# Clip-on LED light bar for small aquariums

**Who needs it, and why**
- Owners of rimless tanks 400 to 500 mm long, who want to light plants and fish without a lid or a stand.
- They move the lamp aside several times a week to feed and clean.

**What it fits**
- Bare glass edges 3 to 8 mm thick, fitted by hand without tools. Fitting it with all the force of the fingers must not crack a 3 mm pane.
- An ordinary USB-A supply, 5 V and 1 A.

**Light**
- Mostly white with some blue, at least 150 lm in all.
- Lit length at least 180 mm.

**Position and aiming**
- Level over the water, with its underside at least 50 mm above the rim.
- Reaches no more than 350 mm inward from the pane.
- Swings from level to upright and stays where it is put.
- One hand re-aims it, with no more than 5 N at the far end.

**Size and mass**
- Lamp head no more than 40 mm wide and 15 mm thick.
- No more than 30 mm stands out beyond the outside of the pane, as tanks stand near walls.
- No more than 25 mm hangs below the rim inside the tank.
- No more than 200 g complete.

**Environment and safety**
- The head bears splashes of fresh and salt water (IP44). It is not for immersion.
- Touchable surfaces stay below 60 °C in a 25 °C room, on a 5 V supply.
- At least 1 m of cord, with an on/off switch that can be kept dry.
- A 25 N pull on the cord must not reach the electrical joints.

**Volume**
- 50,000 lamps a year.

---

**A long lever on a glass edge**

The lit length and the tank's size put a bar of nearly 280 mm on one end pane, pointing inward. The finished head weighs 88 g, with its centre about 180 mm from the support's foot. That is 0.863 N × 0.18 m = 0.16 N m, held day and night. Aiming adds the user's hand. These two moments size the support, and the support sizes the clamp.

**Aimed by hand, then staying put**

A ball joint is the obvious choice. To hold 0.5 N m, three times the head's moment, a 12 mm ball with friction 0.3 needs 0.5 / (0.3 × 0.006) = 278 N of permanent squeeze. Plastic would creep away from that, and the cord would still have to pass the joint.

I choose gooseneck tubing, 7.1 mm outside with a 3.6 mm bore, ordered to hold 0.5 N m. A triangular wire wedged between a spring's turns gives the friction, and the cord runs inside. Lifting the tip takes (0.5 + 0.16) / 0.333 = 2.0 N.

The neck has 73 mm free: 23 mm straight, a quarter turn at 30 mm radius, and 3 mm straight. The head's underside then lies 65 mm above the rim. The turns close up when 1.9 × (1 − 3.55/R) = 1.6, at R of about 22 mm, so the level bend is safe. Straightened, the neck stands the head upright.

**Gripping 3 to 8 mm of glass**

A spring clip has to resist the neck's 0.5 N m over about 12 mm of jaw, or 42 N on the thinnest pane. With a free gap of 1 mm, the same spring pushes 147 N on 8 mm glass, too much to open with fingers. Screws suit both ends of the range.

The neck's nut and the cord occupy the clamp's middle, so two M6 thumbscrews stand 44 mm apart, one each side. They run from outside, and the inner jaw backs the pane opposite their tips. Fingers give about 0.4 N m, hence 0.4 / (0.2 × 0.006) = 333 N a screw.

Both screws bend the 4.5 mm bridge over its 65 mm length: 666 N × 9.75 mm over 219 mm³ is 30 MPa, plus 2 MPa of tension. Local peaks at the jaws' roots are higher, so the roots have 2 mm radii and the clamp is 30 % glass-filled PBT. The outer jaw is 4.5 mm thick between its ends, except where the nut's driver passes, and the inner jaw 3.7 mm; both taper toward their tips.

**Getting 3 W out of a slim bar**

Ten pairs of LEDs in two rows, 17 white and 3 blue, span 210 mm. Eight resistors set the currents: 8 × 26 + 9 × 29 + 3 × 49 mA = 0.62 A, or 3.1 W.

In a 2 mm plastic housing, heat spreads only about 6 mm to each side of the 15 mm board. At 10 W/m²K that strip runs some 52 K above the room, so 77 °C. An aluminium section uses its whole outline: 47.5 mm × 220 mm sheds 3.1 W at a rise of 30 K, or 55 °C, before counting the cover.

A section solid behind the deck would add about 45 g to the head, so it is hollow, with walls near 1 mm. It is lens-shaped, 32 mm wide and 9.5 mm thick with its cover.

The board is 1.2 mm glass epoxy. Spread over its area, 3.1 W crosses it with about 3.4 K. A metal core would also cool the hotter spots under LEDs and resistors, and the single copper side without holes leaves that choice open.

**Keeping splashes out**

A clear polycarbonate arch slides under the housing's edge ribs, leaving a 0.8 mm seam each side for silicone. ABS caps take 12 mm of the bar in tapered sockets, with a groove for silicone at each mouth. The socket carries the load and the silicone only seals.

The neck itself leaks, so 5 mm of silicone in the root cap surrounds cord, nipple and nut. Two 2.2 mm stainless screws hold the root cap, because the neck's moment enters there.

**Joining a steel coil to plastic**

Each end of the neck is swaged into a brass ferrule over 12 mm. Free-cutting brass would risk cracks in swaging, so I use ductile C260. A hollow M6 × 0.75 nipple passes through cap or clamp. Its two flats carry twist, and a ring nut pulls its shoulder tight. Its 3.4 mm bore passes the 3 mm cord.

Ferrules and nuts share one plating, chrome over nickel, so that like metals meet where salt water reaches the lower thread.

**The cord's pull ends at the clamp**

A bush moulded on the cord snaps into a keyhole lug below the neck, with a flange each side. I rate it for 30 N. With that on the bush's outer edge, the lug's two arms see 30 × 11.6 / 8.4 = 41 MPa, before the notch at their roots. This PBT breaks at about 130 MPa. The rocker switch sits on the cord, away from the tank.

**Processes at 50,000 a year**

- **Housing and cover:** extruded and sawn. This asks for even walls and one section from end to end. The housing is then anodised.
- **Caps:** moulded along the bar's axis, with 0.6° of draft and no undercuts.
- **Clamp:** moulded along its jaws with one side core for the outer jaw's back. Its screw holes are sized and tapped afterwards.
- **Thumbscrews:** moulded in glass-filled nylon, parted through the axis, so the halves form the thread.
- **Ferrules:** turned, milled, tumbled, plated, then swaged.
- **Boards:** populated in a panel, as a 15 mm strip is too narrow for the conveyor.
- **Bought:** neck tubing, ring nuts, cap screws, and the cord with its bush, switch and plug.

**Order of assembly**

1. Bond the tested board into the housing with thermal adhesive.
2. Swage both ferrules on the neck, with their flats held in line.
3. Fit the neck to clamp and root cap, and tighten the ring nuts.
4. Feed the cord up through the neck and snap in its bush.
5. Pour the root cap's seal while the cap is open, and let it cure.
6. Solder the cord to the board, push the bar home and drive the cap screws.
7. Slide in the cover, push on the tip cap and seal every seam.
8. Run in the thumbscrews and test the lamp.

**Check against the brief**

- **Glass 3 to 8 mm, no tools:** met; the opening is 8.5 mm and the screws reach across it.
- **No cracked 3 mm pane:** not met. I estimate 32 MPa at full finger torque, against about 45 MPa that glass bears briefly, but only 0.29 × 45 = 13 MPa under the screws' lasting load. Before release the knobs need a torque limit well below 0.4 × 13 / 32 = 0.16 N m, tested on a 3 mm pane and with the clamp still holding the neck's 0.5 N m. The model still has knobs without this limit.
- **5 V, 1 A supply:** met, 0.62 A.
- **150 lm:** to be tested. About 1.4 W in the white LEDs at 130 lm/W gives 180 lm, and the cover takes about a tenth, which leaves some 160 lm.
- **White with some blue; lit length 180 mm:** met, 17 and 3 LEDs over 210 mm.
- **Underside 50 mm above the rim:** met, 65 mm.
- **Reach 350 mm:** met, 318 mm.
- **Level to upright:** met by the neck's geometry.
- **Stays put; 5 N to aim:** 0.5 against 0.16 N m, and 2.0 N, by calculation. The tubing's friction is to be tested, new and after years' worth of bending several times a week, with the cord inside.
- **Head 40 × 15 mm:** met, 35.4 × 12.9 mm over the caps.
- **30 mm outside the pane:** met; the clamp takes 22 mm at worst, on 3 mm glass.
- **25 mm below the rim:** met, 19.5 mm at most.
- **200 g:** met; 148 g with switch and plug, and about 11 g more for 1.2 m of cord.
- **IP44:** to be tested.
- **60 °C:** 55 °C by the sum above; to be tested.
- **Cord 1 m, dry switch:** the switch is in line, but the length isn't shown. The model draws the cord short, and its order must still name 1.2 m.
- **25 N pull:** to be tested at the bush's snap and the lug's roots. A pull at the plug also runs through the switch, so both must be ordered with cord grips for 25 N, which the model doesn't name.

Weak spots and open points:
- At full torque the clamp's roots peak near an estimated 59 MPa, about what this PBT bears for years, so there is no margin. The knobs' missing torque limit would bring it below 59 × 0.16 / 0.4 = 24 MPa. The load eases as the plastic creeps, but moulded clamps need a creep test.
- The 20 ohm resistors shed 2.33²/20 = 0.27 W on a 5.25 V supply, so they are bought rated 0.5 W.
- Tightening may scuff the thin chrome on the nuts, so salt spray is to be run on assembled necks.
- Nothing stops a user from bending the head into the water. Either the neck gets a stop below level, or the buyer must say whether a printed warning will do.

design.py (build123d, millimetres) builds the pieces and their assembly, and ends with product, the parts list, where each made piece names the folder of its shop programs. Its other words: bodies: what moves as one, the first standing still; joins: how the copies of a body hold; joints: a tree, each at 0 in the pose drawn; holds_by: the pair that keeps a setting, or hand, or load; flexible: thin and springy; stops: copies that meet at the end of a range; cables: drawn only; order: each copy with the way it comes from, and how far; show: about six seconds of the product at work; stands: false if it is held, hung or bolted down; mounted: what a wall, door or bench holds; set: formed after fitting; comes_out: pulls right out; flexes: a piece that bends as the hinge; in_place: wound, tied or threaded where it sits; yearly: how many are made in a year; spec: the ratings, loads, sizes and flows of such a product; turn: leaves its place by turning; lead: screwed in along its way.

FILE: design.py
from math import radians, tan

from build123d import *


# Bar: x along it from the root cap's mouth, z toward the light
BAR_W, BAR_OPEN = 32, 220  # width, and length between the caps
BAR_T, CROWN_R, CORNER_R = 9.5, 65, 1
SOCKET_L = 12  # depth in each cap
BAR_L = BAR_OPEN + 2 * SOCKET_L
WALL, EDGE_R, PLAY = 1, 0.3, 0.4  # of both extrusions
DECK_Z, RIB_W = 0.5, 2.1
FLUTE_R, FLUTE_ZS = 0.3, (0.1, -1.1)
SEAM_W, FOOT_GAP, END_GAP = 0.8, 0.25, 0.5  # the cover's channel for sealant, and its room to swell at each side and end
PORT_D, PORT_SLIT, PORT_Y, PORT_Z, VOID_W = 1.7, 1, 13, -1.4, 24  # screw ports beside the housing's hollow
PORTS = [(side * PORT_Y, PORT_Z) for side in (1, -1)]

# Board
BOARD_W, BOARD_T, BOARD_Z = 15, 1.2, 0.3
BOARD_OUT = 2  # each end stands out of the housing inside its cap
BOARD_X, BOARD_L, BOARD_TOP = -SOCKET_L - BOARD_OUT, BAR_L + 2 * BOARD_OUT, BOARD_Z + BOARD_T
ROW_Y, LED_PITCH = BOARD_W / 4, 25
LED_RUNS = ((5, 5), (125.5, 1), (140.5, 4))  # first x, and number of pairs
LED_XS = [first + k * LED_PITCH for first, count in LED_RUNS for k in range(count)]
RESISTOR_XS = (42, 94.5, 153, 205.5)
TEST_XS, TEST_Y, TEST_PITCH = (64, 174.5), -4.5, 5.5
FEED_X, FEED_Y = -3, 2.5  # solder pads for the cord, just inside the cap

# Caps
DRAFT = 0.6
SLOPE = tan(radians(DRAFT))
CAP_STEP, ROOT_L, TIP_STRAIGHT, BLEND_R = 1.7, 27, 12.5, 0.5
BOSS_L, BOSS_D, BOSS_END_D = 8.5, 10, 9.4
END_WALL, SHOULDER = 2, 0.3
BEAD_GAP, BEAD_L = 0.5, 3  # groove for sealant in each mouth
KEEPER_T, KEEPER_Y = 1, 5.5  # ribs over each end of the board
TONGUE_W, TONGUE_T, TONGUE_Y, TONGUE_OUT, TONGUE_LEAD = 3.8, 1.5, 9.8, 0.8, 15
POCKET_W, WELL_W, WELL_H, WELL_FLOOR = 18.5, 4.5, 7.3, 2.5  # the root cap's wiring pocket, and a screw well each side
CAP_SCREW_D, CAP_SCREW_L, CAP_HEAD_D, CAP_HEAD_H = 2.2, 9.5, 4.2, 1.8  # pan-head tapping screws

# Gooseneck and ferrules
NECK_D, NECK_PITCH, WINDING_W, WINDING_CROWN = 7.1, 1.9, 1.6, 0.15
NECK_BORE, COIL_WIRE, WINDING_H, NECK_GRIP = 3.6, 1.5, 0.85, 12
NECK_LEAD, NECK_R, NECK_TAIL = 3, 30, 23  # straight, bend and straight, from the head down
FERRULE_D, FERRULE_L, FERRULE_MOUTH_D, FERRULE_NOSE_L, FERRULE_NOSE_R = 8.5, 14.5, 7.5, 1.5, 2.5
SOCKET_D, CRIMPED_D = NECK_D + 0.1, NECK_D - 0.2  # a sleeve's bore as drilled, and as swaged into the winding
NIPPLE_D, NIPPLE_PITCH, NIPPLE_AF, NIPPLE_BORE = 6, 0.75, 5, 3.4  # M6 x 0.75 with two flats
SEAT_L, SEAT_PLAY = BOSS_L + END_WALL, 0.1  # the nipple's flatted hole in cap and clamp
NIPPLE_L, NIPPLE_THREAD_L, NIPPLE_CHAMFER, BORE_CHAMFER = SEAT_L + 3, 5, 0.5, 0.3
NUT_D, NUT_H, NUT_SLOT, NUT_SLOT_DEPTH = 8, 2, 1, 0.7  # slotted ring nut

# Clamp: origin on top of the neck's socket, x across the glass, z up
CLAMP_L = 65
OPENING, BRIDGE_T = 8.5, 4.5  # takes rimless tank glass of 3 to 8
OUTER_JAW_T, OUTER_JAW_H, INNER_JAW_T, INNER_JAW_H, JAW_DRAFT = 3, 28, 3.7, 24, 1
PAD_T, PAD_RAMP = 1.5, 3  # the outer jaw is thicker between its ends
ROOT_R = 2  # the jaws' roots are well rounded against creep
CLAMP_R, JAW_CORNER_R, JAW_TIP_R = 1, 1.3, 0.5
JAW_X, POST_W = 6.5, 10.5  # the neck's socket behind the outer jaw
EYE_W, EYE_REACH, EYE_T, EYE_Z = 14.5, 10, 3, -24  # lug with a keyhole for the cord's bush
DRIVER_D, BUSH_X = 8.6, -5.2  # the keyhole's wide end also passes the nut and its driver
SCREW_BOSS_D, SCREW_BOSS_END_D, TAPPED_L = 12.5, 12, 7  # the bosses reach up to the knobs, for length of thread
SCREW_D, SCREW_PITCH, THREAD_DEPTH, THREAD_ROOT, THREAD_PLAY = 6, 1, 0.55, 0.22, 0.05  # M6, 6g
SCREW_Y, SCREW_Z = 22, -12
SCREW_L, SCREW_GAP, SCREW_CHAMFER = 16, 0.2, 0.7
KNOB_D, KNOB_H, KNOB_CONE, KNOB_EDGE_R = 14, 3.8, 1, 0.6
GRIP_COUNT, GRIP_R, GRIP_DEPTH = 16, 1.8, 0.2

# Cord, switch and plug
CORE_D, SLACK_Y = 1.5, 8  # twin cord, and how far each core bows aside in the root cap
BUSH_D, BUSH_NECK_D, BUSH_FLANGE, BUSH_TAIL_L, BUSH_TAIL_D = 8, 5, 2, 7, 4.2
SEAL_L = 5  # silicone over nut, nipple and cord in the root cap
SWITCH_L, SWITCH_W, SWITCH_H = 45, 17, 12
ROCKER_SIZE, ROCKER_WELL, ROCKER_TILT = (13, 8, 5), (14.5, 8.3, 7.6), 12
PLUG_L, PLUG_W, PLUG_H = 22, 15, 7.5
SHELL_L, SHELL_W, SHELL_H, SHELL_T = 12, 12, 4.5, 0.3  # USB-A

HEAD_Z, RISE, ROLL = 140, 45, 40
SWITCH_AT, PLUG_AT = (60, -135, 0), (130, -135, 0)

UP = (Align.CENTER, Align.MIN)
ABOVE = (Align.CENTER, Align.CENTER, Align.MIN)
BELOW = (Align.CENTER, Align.CENTER, Align.MAX)


def oval(grow=0):
    """The bar's outline, grown all round."""
    with BuildSketch() as outline:
        Rectangle(BAR_W + 2 * grow, BAR_W)
        for side in (1, -1):
            with Locations((0, side * (CROWN_R - BAR_T / 2))):
                Circle(CROWN_R + grow, mode=Mode.INTERSECT)
        fillet(outline.vertices(), max(CORNER_R + grow, EDGE_R))
    return outline.sketch


def make_housing():
    """Hollow heat sink: a flat deck with a seat for the board, two screw ports, and two fluted edge ribs grooved for the cover."""
    with BuildSketch() as void:
        add(oval(-WALL))
        with Locations((0, BOARD_Z - WALL - BAR_T)):
            Rectangle(VOID_W, BAR_T, align=UP, mode=Mode.INTERSECT)
        fillet(void.vertices(), WALL / 2)
        with Locations((0, PORT_Z)):
            Rectangle(2 * PORT_Y, PORT_SLIT)
        with Locations(PORTS):
            Circle(PORT_D / 2)
    with BuildPart() as housing:
        with BuildSketch(Plane.YZ) as profile:
            add(oval())
            with Locations((0, DECK_Z)):
                Rectangle(BAR_W - 2 * WALL, WALL + PLAY, align=UP, mode=Mode.SUBTRACT)
                Rectangle(BAR_W - 2 * RIB_W, BAR_T, align=UP, mode=Mode.SUBTRACT)
            fillet(profile.vertices().filter_by(lambda v: round(abs(v.X), 2) <= BAR_W / 2 - WALL), EDGE_R)
            with Locations((0, BOARD_Z)):
                Rectangle(BOARD_W + PLAY, BAR_T, align=UP, mode=Mode.SUBTRACT)
            with Locations([(side * BAR_W / 2, z) for side in (1, -1) for z in FLUTE_ZS]):
                Circle(FLUTE_R, mode=Mode.SUBTRACT)
            add(void.sketch, mode=Mode.SUBTRACT)
        extrude(amount=BAR_L)
    return housing.part


def make_cover():
    """Clear arch whose feet slide under the edge ribs and centre it."""
    width = BAR_W - 2 * (RIB_W + SEAM_W)
    with BuildSketch() as room:
        add(oval(-WALL))
        Rectangle(width - 2 * WALL, BAR_W, mode=Mode.INTERSECT)
    with BuildPart() as cover:
        with BuildSketch(Plane.YZ.offset(END_GAP)) as profile:
            add(oval())
            with Locations((0, DECK_Z)):
                Rectangle(width, BAR_T, align=UP, mode=Mode.INTERSECT)
                Rectangle(BAR_W - 2 * (WALL + FOOT_GAP), WALL, align=UP)
            add(room.sketch, mode=Mode.SUBTRACT)
            fillet(profile.vertices(), EDGE_R)
        extrude(amount=BAR_L - 2 * END_GAP)
    return cover.part


def make_led_board():
    with BuildPart() as board:
        with Locations((BOARD_X + BOARD_L / 2, 0, 0)):
            Box(BOARD_L, BOARD_W, BOARD_T, align=ABOVE)
    return board.part


def sleeve(grow, length, nose=False):
    """A drafted length of the outline, from a cap's mouth inward; with a nose it ends in a half round."""
    with BuildPart() as body:
        with BuildSketch(Plane.YZ):
            add(oval(grow))
        extrude(amount=length, taper=DRAFT)
        if nose:
            with BuildSketch(Plane.YZ.offset(length)):
                add(oval(grow - SLOPE * length))
                split(bisect_by=Plane.YZ, keep=Keep.BOTTOM)
            revolve(axis=Axis((length, 0, 0), (0, 0, 1)), revolution_arc=180)
    return body.part


def hollowed(outside, pocket, keeper_ys):
    """A cap's inside: a groove for sealant, a socket that tapers to the bar's own size, a shoulder, and a ribbed pocket"""
    with BuildPart() as groove:
        add(sleeve(BEAD_GAP, BEAD_L))
        chamfer(groove.edges().group_by(Axis.X)[-1], EDGE_R)
    with BuildPart() as room:
        add(pocket)
        with BuildSketch(Plane.YZ.offset(SOCKET_L)):
            with Locations([(y, BOARD_TOP + PLAY) for y in keeper_ys]):
                Rectangle(KEEPER_T, BAR_T, align=UP)
        extrude(amount=ROOT_L, taper=-DRAFT, mode=Mode.SUBTRACT)
        add([sleeve(SLOPE * SOCKET_L, SOCKET_L), groove.part])
    with BuildPart() as cap:
        add(outside)
        add(room.part, mode=Mode.SUBTRACT)
        with BuildSketch(Plane.YZ) as tongues:  # they lie over the deck, each side of the board
            with Locations([(side * TONGUE_Y, DECK_Z + EDGE_R) for side in (1, -1)]):
                Rectangle(TONGUE_W, TONGUE_T, align=UP)
        extrude(amount=ROOT_L + END_WALL, taper=-DRAFT)
        add(outside, mode=Mode.INTERSECT)
        extrude(tongues.sketch, amount=-TONGUE_OUT, taper=TONGUE_LEAD)
    return cap.part


def seat():
    """The hole for a ferrule's nipple, drafted both ways: its two flats carry the neck's twist"""
    with BuildPart() as hole:
        with BuildSketch(Plane.XY.offset(-SEAT_L / 2)):
            Circle((NIPPLE_D + SEAT_PLAY) / 2)
            Rectangle(FERRULE_D, NIPPLE_AF + SEAT_PLAY, mode=Mode.INTERSECT)
        extrude(amount=SEAT_L / 2, both=True, taper=-DRAFT)
    return hole.part


def make_root_cap():
    with BuildPart() as pocket:
        with BuildSketch(Plane.YZ.offset(SOCKET_L)) as mouth:
            add(oval(-SHOULDER))
            Rectangle(POCKET_W, BAR_T, mode=Mode.INTERSECT)
            fillet(mouth.vertices(), CORNER_R)
        extrude(amount=ROOT_L - END_WALL - SOCKET_L, taper=DRAFT)
    with BuildPart() as cap:
        add(hollowed(sleeve(CAP_STEP, ROOT_L), pocket.part, [-KEEPER_Y, KEEPER_Y]))
        with Locations(Pos(ROOT_L + BOSS_L, 0, 0) * Rot(0, 90, 0)):
            Cone(BOSS_D / 2, BOSS_END_D / 2, BOSS_L, align=BELOW)
            fillet(cap.edges().filter_by_position(Axis.X, ROOT_L - BLEND_R, ROOT_L + BLEND_R), BLEND_R)
            add(seat(), mode=Mode.SUBTRACT)
        with BuildSketch(Plane.YZ.offset(SOCKET_L + WELL_FLOOR)):
            with GridLocations(2 * PORT_Y, 0, 2, 1):
                SlotOverall(WELL_H, WELL_W, rotation=90)
        extrude(amount=ROOT_L, taper=-DRAFT, mode=Mode.SUBTRACT)
        with Locations(Plane.YZ), Locations(PORTS):
            Hole((CAP_SCREW_D + PLAY) / 2)
    return cap.part


def make_tip_cap():
    """The middle rib keeps the board's end down; the other two tie the tongues to the wall."""
    return hollowed(sleeve(CAP_STEP, TIP_STRAIGHT, nose=True), sleeve(-SHOULDER, TIP_STRAIGHT, nose=True), [-TONGUE_Y, 0, TONGUE_Y])


def make_cap_screw():
    with BuildPart() as screw:
        Cylinder(CAP_HEAD_D / 2, CAP_HEAD_H, align=ABOVE)
        fillet(screw.edges().sort_by(Axis.Z)[-1], CAP_HEAD_H / 2)
        Cylinder(CAP_SCREW_D / 2, CAP_SCREW_L, align=BELOW)
        chamfer(screw.edges().sort_by(Axis.Z)[0], CAP_SCREW_D / 3)
    return screw.part


def neck_path(extra=0):
    """The neck's centre line from the lower ferrule's mouth, run on by extra at each end."""
    top, reach = NECK_TAIL + NECK_R, NECK_R + NECK_LEAD
    with BuildLine() as path:
        FilletPolyline((0, 0, -extra), (0, 0, top), (reach + extra, 0, top), radius=NECK_R)
    return path.wire()


def wound(section, radius, phase, step=30):
    """A wire wound round the neck's centre line, in steps of so many degrees; the section's x points outward."""
    line = neck_path(NECK_GRIP - COIL_WIRE / 2)
    steps = round(line.length / NECK_PITCH) * 360 // step
    spokes = [Vector(0, radius, 0).rotate(Axis((0, 0, 0), line % (k / steps)), phase + step * k) for k in range(steps + 1)]
    with BuildPart() as wire:
        with BuildLine():
            helix = Spline([line @ (k / steps) + spoke for k, spoke in enumerate(spokes)])
        with BuildSketch(Plane(helix @ 0, x_dir=spokes[0], z_dir=spokes[0].cross(line % 0))):
            add(section)
        sweep(is_frenet=True)
    return wire.part


def make_gooseneck():
    """A crowned triangular wire, wedged between the turns of a spring that squeezes its flanks: their friction keeps any bend."""
    with BuildSketch() as wedge:
        with BuildLine():
            crown = ThreePointArc((-WINDING_CROWN, -WINDING_W / 2), (0, 0), (-WINDING_CROWN, WINDING_W / 2))
            Polyline(crown @ 1, (-WINDING_H, 0), crown @ 0)
        make_face()
    spring = wound(Circle(COIL_WIRE / 2), (NECK_BORE + COIL_WIRE) / 2, 180)
    return Compound([wound(wedge.sketch, NECK_D / 2, 0), spring])


def make_ferrule(bore=CRIMPED_D):
    """As swaged on the neck; the blank has a wider bore, and its sleeve is as much wider."""
    sleeve_r, mouth_r = ((d + bore - CRIMPED_D) / 2 for d in (FERRULE_D, FERRULE_MOUTH_D))
    with BuildPart() as ferrule:
        Cylinder(NIPPLE_D / 2, NIPPLE_L, align=BELOW)
        chamfer(ferrule.edges().sort_by(Axis.Z)[0], NIPPLE_CHAMFER)
        Box(FERRULE_D, NIPPLE_AF, NIPPLE_L, align=BELOW, mode=Mode.INTERSECT)
        with BuildSketch(Plane.XZ):
            with BuildLine():
                nose = RadiusArc((mouth_r, FERRULE_L), (sleeve_r, FERRULE_L - FERRULE_NOSE_L), FERRULE_NOSE_R)
                Polyline(nose @ 1, (sleeve_r, 0), (0, 0), (0, FERRULE_L), nose @ 0)
            make_face()
        revolve()
        with Locations((0, 0, FERRULE_L)):
            CounterBoreHole(NIPPLE_BORE / 2, bore / 2, NECK_GRIP)
        chamfer(ferrule.faces().sort_by(Axis.Z)[0].inner_wires().edges(), BORE_CHAMFER)
    return ferrule.part


def make_ring_nut():
    with BuildPart() as nut:
        Cylinder(NUT_D / 2, NUT_H, align=BELOW)
        Hole(NIPPLE_D / 2)
        with Locations((0, 0, -NUT_H)):
            Box(2 * NUT_D, NUT_SLOT, NUT_SLOT_DEPTH, align=ABOVE, mode=Mode.SUBTRACT)
    return nut.part


def channel():
    """The room for the glass, and the step that shortens the inner jaw."""
    with BuildPart() as room:
        with BuildSketch(Plane.XZ) as profile:
            with Locations((JAW_X + OPENING / 2, -BRIDGE_T - OUTER_JAW_H)):
                Trapezoid(OPENING + 2 * SLOPE * OUTER_JAW_H, OUTER_JAW_H, 90 - DRAFT, align=UP)
            fillet(profile.vertices().group_by(Axis.Y)[-1], ROOT_R)
            with Locations((JAW_X + OPENING, -INNER_JAW_H - OPENING)):
                Rectangle(OPENING, OPENING, align=UP)
        extrude(amount=CLAMP_L, both=True)
    return room.part


def lug(width, reach):
    """A round-ended tab from the outer jaw to so far behind the neck's axis."""
    with BuildSketch() as tab:
        Polygon(*[(x, side * (width / 2 + SLOPE * x)) for side in (-1, 1) for x in (DRIVER_D / 2, -reach)[::side]], align=None)
        fillet(tab.vertices().group_by(Axis.X)[0], width / 2 - EDGE_R)
    return tab.sketch


def nut_way(grow=0):
    """The way up to the lower nut, which is also the keyhole's wide end"""
    with BuildPart() as room:
        with BuildSketch(Pos(grow, 0, grow - SEAT_L)):
            add(lug(DRIVER_D + 2 * grow, DRIVER_D / 2 + 2 * grow))
        extrude(amount=-OUTER_JAW_H, taper=-DRAFT)
    return room.part


def make_clamp(hole_d=SCREW_D):
    """The thumbscrews run in threads tapped in the outer jaw; as moulded, their holes are smaller."""
    back, end = JAW_X - OUTER_JAW_T, CLAMP_L / 2
    half = [(JAW_X + OPENING + INNER_JAW_T, end), (back, end), (back - PAD_T, end - PAD_RAMP)]
    with BuildPart() as clamp:
        with BuildSketch() as plan:
            Polygon(*half, *[(x, -y) for x, y in reversed(half)], align=None)
            fillet(plan.vertices(), JAW_CORNER_R)
        extrude(amount=-OUTER_JAW_H, taper=JAW_DRAFT)
        extrude(lug(POST_W, POST_W / 2), -SEAT_L)
        fillet(clamp.edges().group_by(Axis.Z)[-1], CLAMP_R)
        add(channel(), mode=Mode.SUBTRACT)
        fillet(clamp.faces().filter_by(Axis.Z).sort_by(Axis.Z)[:2].edges(), JAW_TIP_R)
        with Locations([Plane((JAW_X - TAPPED_L, y, SCREW_Z), z_dir=(-1, 0, 0)) for y in (-SCREW_Y, SCREW_Y)]):
            Cone(SCREW_BOSS_D / 2, SCREW_BOSS_END_D / 2, TAPPED_L - OUTER_JAW_T / 2, align=BELOW)
            fillet(clamp.edges(Select.NEW), BLEND_R)
            Hole(hole_d / 2, TAPPED_L + OPENING / 2)
        with BuildSketch(Plane((0, 0, EYE_Z), x_dir=(1, 0, SLOPE), z_dir=(-SLOPE, 0, 1))):
            add(lug(EYE_W, EYE_REACH))
            with Locations((BUSH_X, 0)):
                Circle(BUSH_NECK_D / 2, mode=Mode.SUBTRACT)
        extrude(amount=EYE_T, dir=(0, 0, -1))
        add([seat(), nut_way()], mode=Mode.SUBTRACT)
    return clamp.part


def threaded(blank, crest_r):
    """A round blank that hangs from z = 0, with a right-hand 60 degree groove along its whole length."""
    root_r, rise = crest_r - THREAD_DEPTH, 1.1 * THREAD_DEPTH
    mouth = THREAD_ROOT / 2 + rise * tan(radians(30))
    with BuildPart() as groove:
        with BuildLine():
            Helix(SCREW_PITCH, SCREW_PITCH, root_r)
        with BuildSketch(Plane.XZ):
            Polygon((root_r, -THREAD_ROOT / 2), (root_r + rise, -mouth), (root_r + rise, mouth), (root_r, THREAD_ROOT / 2), align=None)
        sweep(is_frenet=True)
    with BuildPart() as rod:
        add(blank, rotation=(0, 0, 90))
        for turn in range(round(blank.bounding_box().size.Z / SCREW_PITCH) + 2):
            with Locations((0, 0, -turn * SCREW_PITCH)):
                add(groove.part, mode=Mode.SUBTRACT)
    return rod.part


def make_thumbscrew():
    crest_r = SCREW_D / 2 - THREAD_PLAY
    with BuildPart() as shank:
        Cylinder(crest_r, SCREW_L, align=BELOW)
        chamfer(shank.edges().sort_by(Axis.Z)[0], SCREW_CHAMFER)
    with BuildPart() as screw:
        Cone(SCREW_D / 2, KNOB_D / 2, KNOB_CONE, align=ABOVE)
        extrude(screw.faces().sort_by(Axis.Z)[-1], KNOB_H - KNOB_CONE)
        fillet(screw.edges().sort_by(Axis.Z)[-1], KNOB_EDGE_R)
        with PolarLocations(KNOB_D / 2 + GRIP_R - GRIP_DEPTH, GRIP_COUNT, 180 / GRIP_COUNT):
            Hole(GRIP_R)
        add(threaded(shank.part, crest_r))
    return screw.part


def make_cord_bush():
    """Moulded on the cord: a flange each side of the clamp's lug, and a tail against kinks."""
    with BuildPart() as bush:
        Cylinder(BUSH_NECK_D / 2, EYE_T, align=BELOW)
        Cylinder(BUSH_D / 2, BUSH_FLANGE, align=ABOVE)
        with Locations((0, 0, -EYE_T - BUSH_FLANGE)):
            Cylinder(BUSH_D / 2, BUSH_FLANGE, align=ABOVE)
            Cone(BUSH_TAIL_D / 2, BUSH_NECK_D / 2, BUSH_TAIL_L, align=BELOW)
        with BuildSketch():
            SlotOverall(2 * CORE_D, CORE_D, rotation=90)
        extrude(amount=OUTER_JAW_H, both=True, mode=Mode.SUBTRACT)
    return bush.part


def make_cord_seal():
    """It fills the floor of the root cap's pocket."""
    with BuildPart() as seal:
        with Locations(Plane.YZ.offset(ROOT_L - END_WALL)):
            Box(POCKET_W, BAR_T, SEAL_L, align=BELOW)
            Cylinder(NUT_D / 2, NUT_H, align=BELOW, mode=Mode.SUBTRACT)
            Cylinder(NIPPLE_D / 2, NIPPLE_L - SEAT_L, align=BELOW, mode=Mode.SUBTRACT)
        with BuildSketch(Plane.YZ):
            SlotOverall(2 * CORE_D, CORE_D)
        extrude(amount=ROOT_L, mode=Mode.SUBTRACT)
        add(make_root_cap(), mode=Mode.SUBTRACT)
    return seal.part


def pod(length, width, height):
    with BuildPart() as body:
        Box(length, width, height)
        fillet(body.edges(), height / 4)
    return body.part


def make_switch():
    with BuildPart() as switch:
        add(pod(SWITCH_L, SWITCH_W, SWITCH_H))
        with Locations((0, 0, SWITCH_H / 2)):
            Box(*ROCKER_WELL, mode=Mode.SUBTRACT)
    return switch.part


def make_rocker():
    return pod(*ROCKER_SIZE)


def make_plug():
    return pod(PLUG_L, PLUG_W, PLUG_H)


def make_plug_shell():
    with BuildPart() as shell:
        Box(SHELL_L, SHELL_W, SHELL_H)
        offset(amount=-SHELL_T, openings=shell.faces().sort_by(Axis.X)[-1])
    return shell.part


def at(frame, x=0, y=0, z=0):
    return list((frame * Pos(x, y, z)).position)


def way(frame, x=0, y=0, z=0):
    return list(Vector(at(frame, x, y, z)) - frame.position)


def thread(male, d, pitch, start, end):
    return {"male": male, "d": d, "pitch": pitch, "from": start, "to": end}

HEAD = Pos(0, 0, HEAD_Z) * Rot(0, -RISE, 0) * Rot(90 + ROLL, 0, 0)
ROOT = HEAD * Rot(0, 0, 180)
BOSS = HEAD * Pos(-ROOT_L - BOSS_L, 0, 0) * Rot(180, 0, 0)  # square with the clamp: the level head shines straight down

NECK = BOSS * Pos(-FERRULE_L - NECK_LEAD - NECK_R, 0, -NECK_R - NECK_TAIL)
CLAMP = NECK * Pos(0, 0, -FERRULE_L)
FERRULES = [CLAMP, BOSS * Rot(0, -90, 0)]
PER_MM = 360 / SCREW_PITCH
SCREWS = [CLAMP * Pos(JAW_X + OPENING - SCREW_GAP - SCREW_L, y, SCREW_Z) * Rot(0, -90, 0) for y in (-SCREW_Y, SCREW_Y)]
CAP_SCREWS = [ROOT * Pos(SOCKET_L + WELL_FLOOR, *port) * Rot(0, 90, 0) for port in PORTS]
BUSH = CLAMP * Pos(BUSH_X, 0, EYE_Z)
SWITCH, PLUG = Pos(SWITCH_AT) * Pos(0, 0, SWITCH_H / 2), Pos(PLUG_AT) * Pos(0, 0, PLUG_H / 2)
BAR_AXIS, CLAMP_UP, NECK_LINE = way(HEAD, x=1), way(CLAMP, z=1), neck_path()


def core(side):
    """One core of the twin cord in two runs: plug to switch, and switch through bush, neck and seal, then in a slack bow to its pad."""
    y, back, seal_x = side * CORE_D / 2, [-1, 0, 0], END_WALL + SEAL_L - ROOT_L
    lead = [["base", at(PLUG, -PLUG_L / 2, y), back], ["base", at(SWITCH, SWITCH_L / 2, y), back]]
    feed = [["base", at(SWITCH, -SWITCH_L / 2, y), back],
            *[["base", at(BUSH, 0, y, z), CLAMP_UP] for z in (-EYE_T - BUSH_FLANGE - BUSH_TAIL_L, BUSH_FLANGE)],
            ["base", at(CLAMP, 0, y, -NIPPLE_L), CLAMP_UP],
            *[["base" if t <= 0.5 else "head", at(NECK * Pos(0, y, 0), *NECK_LINE @ t), way(NECK, *NECK_LINE % t)] for t in (0, 0.25, 0.5, 0.75, 1)],
            ["head", at(HEAD, seal_x, -y), BAR_AXIS],
            ["head", at(HEAD, (seal_x + BOARD_X) / 2, -side * SLACK_Y, -PLAY), BAR_AXIS],
            *[["head", at(HEAD, x, -side * FEED_Y, BOARD_TOP + CORE_D / 2), BAR_AXIS] for x in (BOARD_X, FEED_X)]]
    return lead, feed


if __name__ == "__main__":
    ferrule, thumbscrew, nut, cap_screw = make_ferrule(), make_thumbscrew(), make_ring_nut(), make_cap_screw()
    assembly = Compound(children=[
        CLAMP * make_clamp(),  # Clamp-1
        SCREWS[0] * thumbscrew,  # Thumbscrew-1
        SCREWS[1] * thumbscrew,  # Thumbscrew-2
        FERRULES[0] * ferrule,  # Ferrule-1
        NECK * make_gooseneck(),  # Gooseneck-1
        FERRULES[1] * ferrule,  # Ferrule-2
        *[place * Pos(0, 0, -SEAT_L) * nut for place in FERRULES],  # Ring nut
        ROOT * make_root_cap(),  # Root cap-1
        *[place * cap_screw for place in CAP_SCREWS],  # Cap screw
        HEAD * Pos(-SOCKET_L, 0, 0) * make_housing(),  # Housing-1
        HEAD * Pos(0, 0, BOARD_Z) * make_led_board(),  # LED board-1
        HEAD * Pos(-SOCKET_L, 0, 0) * make_cover(),  # Cover-1
        HEAD * Pos(BAR_OPEN, 0, 0) * make_tip_cap(),  # Tip cap-1
        BUSH * make_cord_bush(),  # Cord bush-1
        ROOT * make_cord_seal(),  # Cord seal-1
        SWITCH * make_switch(),  # Switch-1
        SWITCH * Pos(0, 0, SWITCH_H / 2) * Rot(0, ROCKER_TILT, 0) * make_rocker(),  # Rocker-1
        PLUG * make_plug(),  # Plug-1
        PLUG * Pos((PLUG_L + SHELL_L) / 2, 0, 0) * make_plug_shell(),  # Plug shell-1
    ])

CREAM = "#eeeae2 plastic"
CORD_SWITCH = {"bought": "inline cord rocker switch 30 V 2 A", "material": "ABS", "finish": CREAM}
USB_PLUG = "USB-A plug 5 V 1.5 A, moulded on a twin cord of 0.25 mm2"
product = {
    "name": "Clip-on aquarium LED bar",
    "yearly": 50000,
    "pieces": {
        "Clamp": {"folder": "clamp", "material": "PBT-GF30", "finish": CREAM,  # glass-filled, for the jaws bear the screws' force for years
                  "threads": [thread(False, SCREW_D, SCREW_PITCH, [JAW_X - TAPPED_L, y, SCREW_Z], [JAW_X, y, SCREW_Z]) for y in (-SCREW_Y, SCREW_Y)]},
        "Thumbscrew": {"folder": "thumbscrew", "material": "PA6-GF30", "finish": CREAM},
        "Ferrule": {"folder": "ferrule", "material": "brass C260", "finish": "chrome", "set": True,
                    "threads": [thread(True, NIPPLE_D, NIPPLE_PITCH, [0, 0, -NIPPLE_L], [0, 0, NIPPLE_THREAD_L - NIPPLE_L])]},
        "Root cap": {"folder": "root_cap", "material": "ABS", "finish": CREAM},
        "Tip cap": {"folder": "tip_cap", "material": "ABS", "finish": CREAM},
        "Housing": {"folder": "housing", "material": "aluminium 6063-T6", "finish": "#80929c anodised aluminium"},
        "Cover": {"folder": "cover", "material": "PC", "finish": "clear"},
        "LED board": {"folder": "led_board", "material": "FR4", "finish": "black plastic"},
        "Gooseneck": {"bought": "gooseneck tubing 7.1 x 3.6, ordered to hold 0.5 N m by friction", "material": "stainless spring steel 301", "finish": "chrome",
                      "flexible": True},  # it stays as it is bent, and does not spring back
        "Ring nut": {"bought": "slotted ring nut M6 x 0.75, 8 x 2", "material": "brass C360",
                     "finish": "chrome",  # over nickel, as on the ferrules: like metals meet in the lower thread, which splashes reach
                     "threads": [thread(False, NIPPLE_D, NIPPLE_PITCH, [0, 0, 0], [0, 0, -NUT_H])]},
        "Cap screw": {"bought": f"TAPPING {CAP_SCREW_D}x{CAP_SCREW_L}", "material": "stainless steel 304", "finish": "stainless steel"},
        "Cord bush": {"bought": "strain-relief grommet, moulded on the cord", "material": "TPE", "finish": "white rubber"},
        "Cord seal": {"bought": "neutral-cure silicone sealant, cured in place", "material": "silicone", "finish": "white rubber"},
        "Switch": CORD_SWITCH,
        "Rocker": CORD_SWITCH,
        "Plug": {"bought": USB_PLUG, "material": "PVC", "finish": CREAM},
        "Plug shell": {"bought": USB_PLUG, "material": "steel DC01", "finish": "nickel"},
    },
    "bodies": {
        "base": ["Clamp-1", "Ferrule-1", "Gooseneck-1"],
        "head": ["Ferrule-2", "Ring nut-2", "Root cap-1", "Cap screw-1", "Cap screw-2", "Cord seal-1", "Housing-1", "LED board-1", "Cover-1", "Tip cap-1"],
        "screw 1": ["Thumbscrew-1"], "screw 2": ["Thumbscrew-2"], "rocker": ["Rocker-1"],
    },
    "joins": [
        ["Cord bush-1", "Clamp-1", "snap"],  # its neck squeezes through the keyhole's throat
        ["Ferrule-1", "Gooseneck-1", "crimp"], ["Ferrule-2", "Gooseneck-1", "crimp"],
        ["LED board-1", "Housing-1", "glue"],  # thermal adhesive
        *[[cap, profile, "glue"] for cap in ("Root cap-1", "Tip cap-1") for profile in ("Housing-1", "Cover-1")],  # a push fit, sealed with silicone at the mouth
        ["Cover-1", "Housing-1", "glue"],  # silicone in both seams, from cap to cap
        ["Cord seal-1", "Ferrule-2", "glue"], ["Cord seal-1", "Ring nut-2", "glue"],
        *[[f"Cap screw-{k}", "Root cap-1", "glue"] for k in (1, 2)],  # their heads are bedded in the same silicone
    ],
    "joints": [
        {"name": "neck", "type": "ball", "on": "base", "moves": "head", "at": at(NECK, *NECK_LINE @ 0.5), "axis": way(NECK, y=-1),
         "range": {"turn": [-45, 180], "tilt": [-90, 90], "lean": [-90, 90]}, "flexes": "Gooseneck-1"},  # turn: level at 0, upright at 90
        *[{"name": f"screw {k}", "type": "screw", "on": "base", "moves": f"screw {k}", "at": at(place), "axis": way(place, z=-1), "pitch": SCREW_PITCH,
           "range": [-SCREW_L * PER_MM, SCREW_GAP * PER_MM], "comes_out": True} for k, place in enumerate(SCREWS, 1)],
        {"name": "switch", "type": "hinge", "on": "base", "moves": "rocker", "at": at(SWITCH, z=SWITCH_H / 2), "axis": [0, -1, 0],
         "range": [0, 2 * ROCKER_TILT], "holds_by": ["Switch-1", "Rocker-1"]},
    ],
    "stops": [{"joint": f"screw {k}", "at": SCREW_GAP * PER_MM, "between": [f"Thumbscrew-{k}", "Clamp-1"]} for k in (1, 2)],
    "cables": [{"d": CORE_D, "finish": CREAM, "through": run} for side in (1, -1) for run in core(side)],
    "order": [
        {"group": "bar", "steps": [{"put": ["Housing-1"]}, {"put": ["LED board-1"], "from": way(HEAD, z=1), "travel": BAR_T}]},
        {"group": "neck", "steps": [{"put": ["Gooseneck-1"]},  # a jig holds the flats of both ferrules in line while they are swaged
                                    *[{"put": [f"Ferrule-{k}"], "from": way(place, z=-1), "travel": FERRULE_L} for k, place in enumerate(FERRULES, 1)]]},
        {"put": ["Clamp-1"]},
        {"put": ["@neck"], "from": CLAMP_UP, "travel": FERRULE_L},
        {"put": ["Root cap-1"], "from": BAR_AXIS, "travel": ROOT_L},
        *[{"put": [f"Ring nut-{k}"], "from": way(place, z=-1), "travel": ROOT_L} for k, place in enumerate(FERRULES, 1)],
        {"put": ["Switch-1", "Rocker-1"], "from": [0, 0, 1], "travel": SWITCH_H},
        {"put": ["Plug-1", "Plug shell-1"], "from": [0, 0, 1], "travel": SWITCH_H},  # their cord goes up through keyhole and neck
        {"put": ["Cord bush-1"], "path": [way(CLAMP, x=-BUSH_X), way(CLAMP, z=-BUSH_D)]},
        {"put": ["Cord seal-1"], "in_place": "poured"},  # round the anchored cord, and cured while the cap is still open
        {"put": ["@bar"], "from": BAR_AXIS, "travel": ROOT_L},  # the cores are soldered on just before their pads enter the cap
        {"put": ["Cap screw-1", "Cap screw-2"], "from": way(ROOT, x=1), "travel": ROOT_L},
        {"put": ["Cover-1"], "from": BAR_AXIS, "travel": BOARD_L},
        {"put": ["Tip cap-1"], "from": BAR_AXIS, "travel": ROOT_L},
        *[{"put": [f"Thumbscrew-{k}"], "from": way(place, z=1), "travel": SCREW_L, "lead": SCREW_PITCH, "at": at(place)} for k, place in enumerate(SCREWS, 1)],
    ],
    "show": [
        *[{"move": {f"screw {k}": (SCREW_GAP - gap) * PER_MM for k in (1, 2)}, "seconds": 0.8} for gap in (OPENING, 5)],
        {"move": {"switch": 2 * ROCKER_TILT}, "seconds": 0.3}, {"light": True, "seconds": 0.6},
        *[{"move": {"neck.turn": up, "neck.tilt": aside}, "seconds": 1} for up, aside in ((40, 0), (0, 0), (0, 25), (0, 0))],
    ],
    "stands": False,
    "mounted": ["Clamp-1"],  # on the tank's glass
    "spec": {"grams": 148, "ip": 44,  # only the head bears splashes; switch and plug must stay dry
             "volts": 5, "watts": 3.1,  # at the plug, from a current-limited USB supply of 1 A or more
             "loads": [{"joint": "neck.turn", "newton_metres": 0.5}, *[{"joint": f"screw {k}", "newton_metres": 0.4} for k in (1, 2)],
                       {"on": "Clamp-1", "newtons": 30, "way": way(CLAMP, z=-1), "at": at(BUSH, -BUSH_D / 2)}]},  # a tug on the cord
}
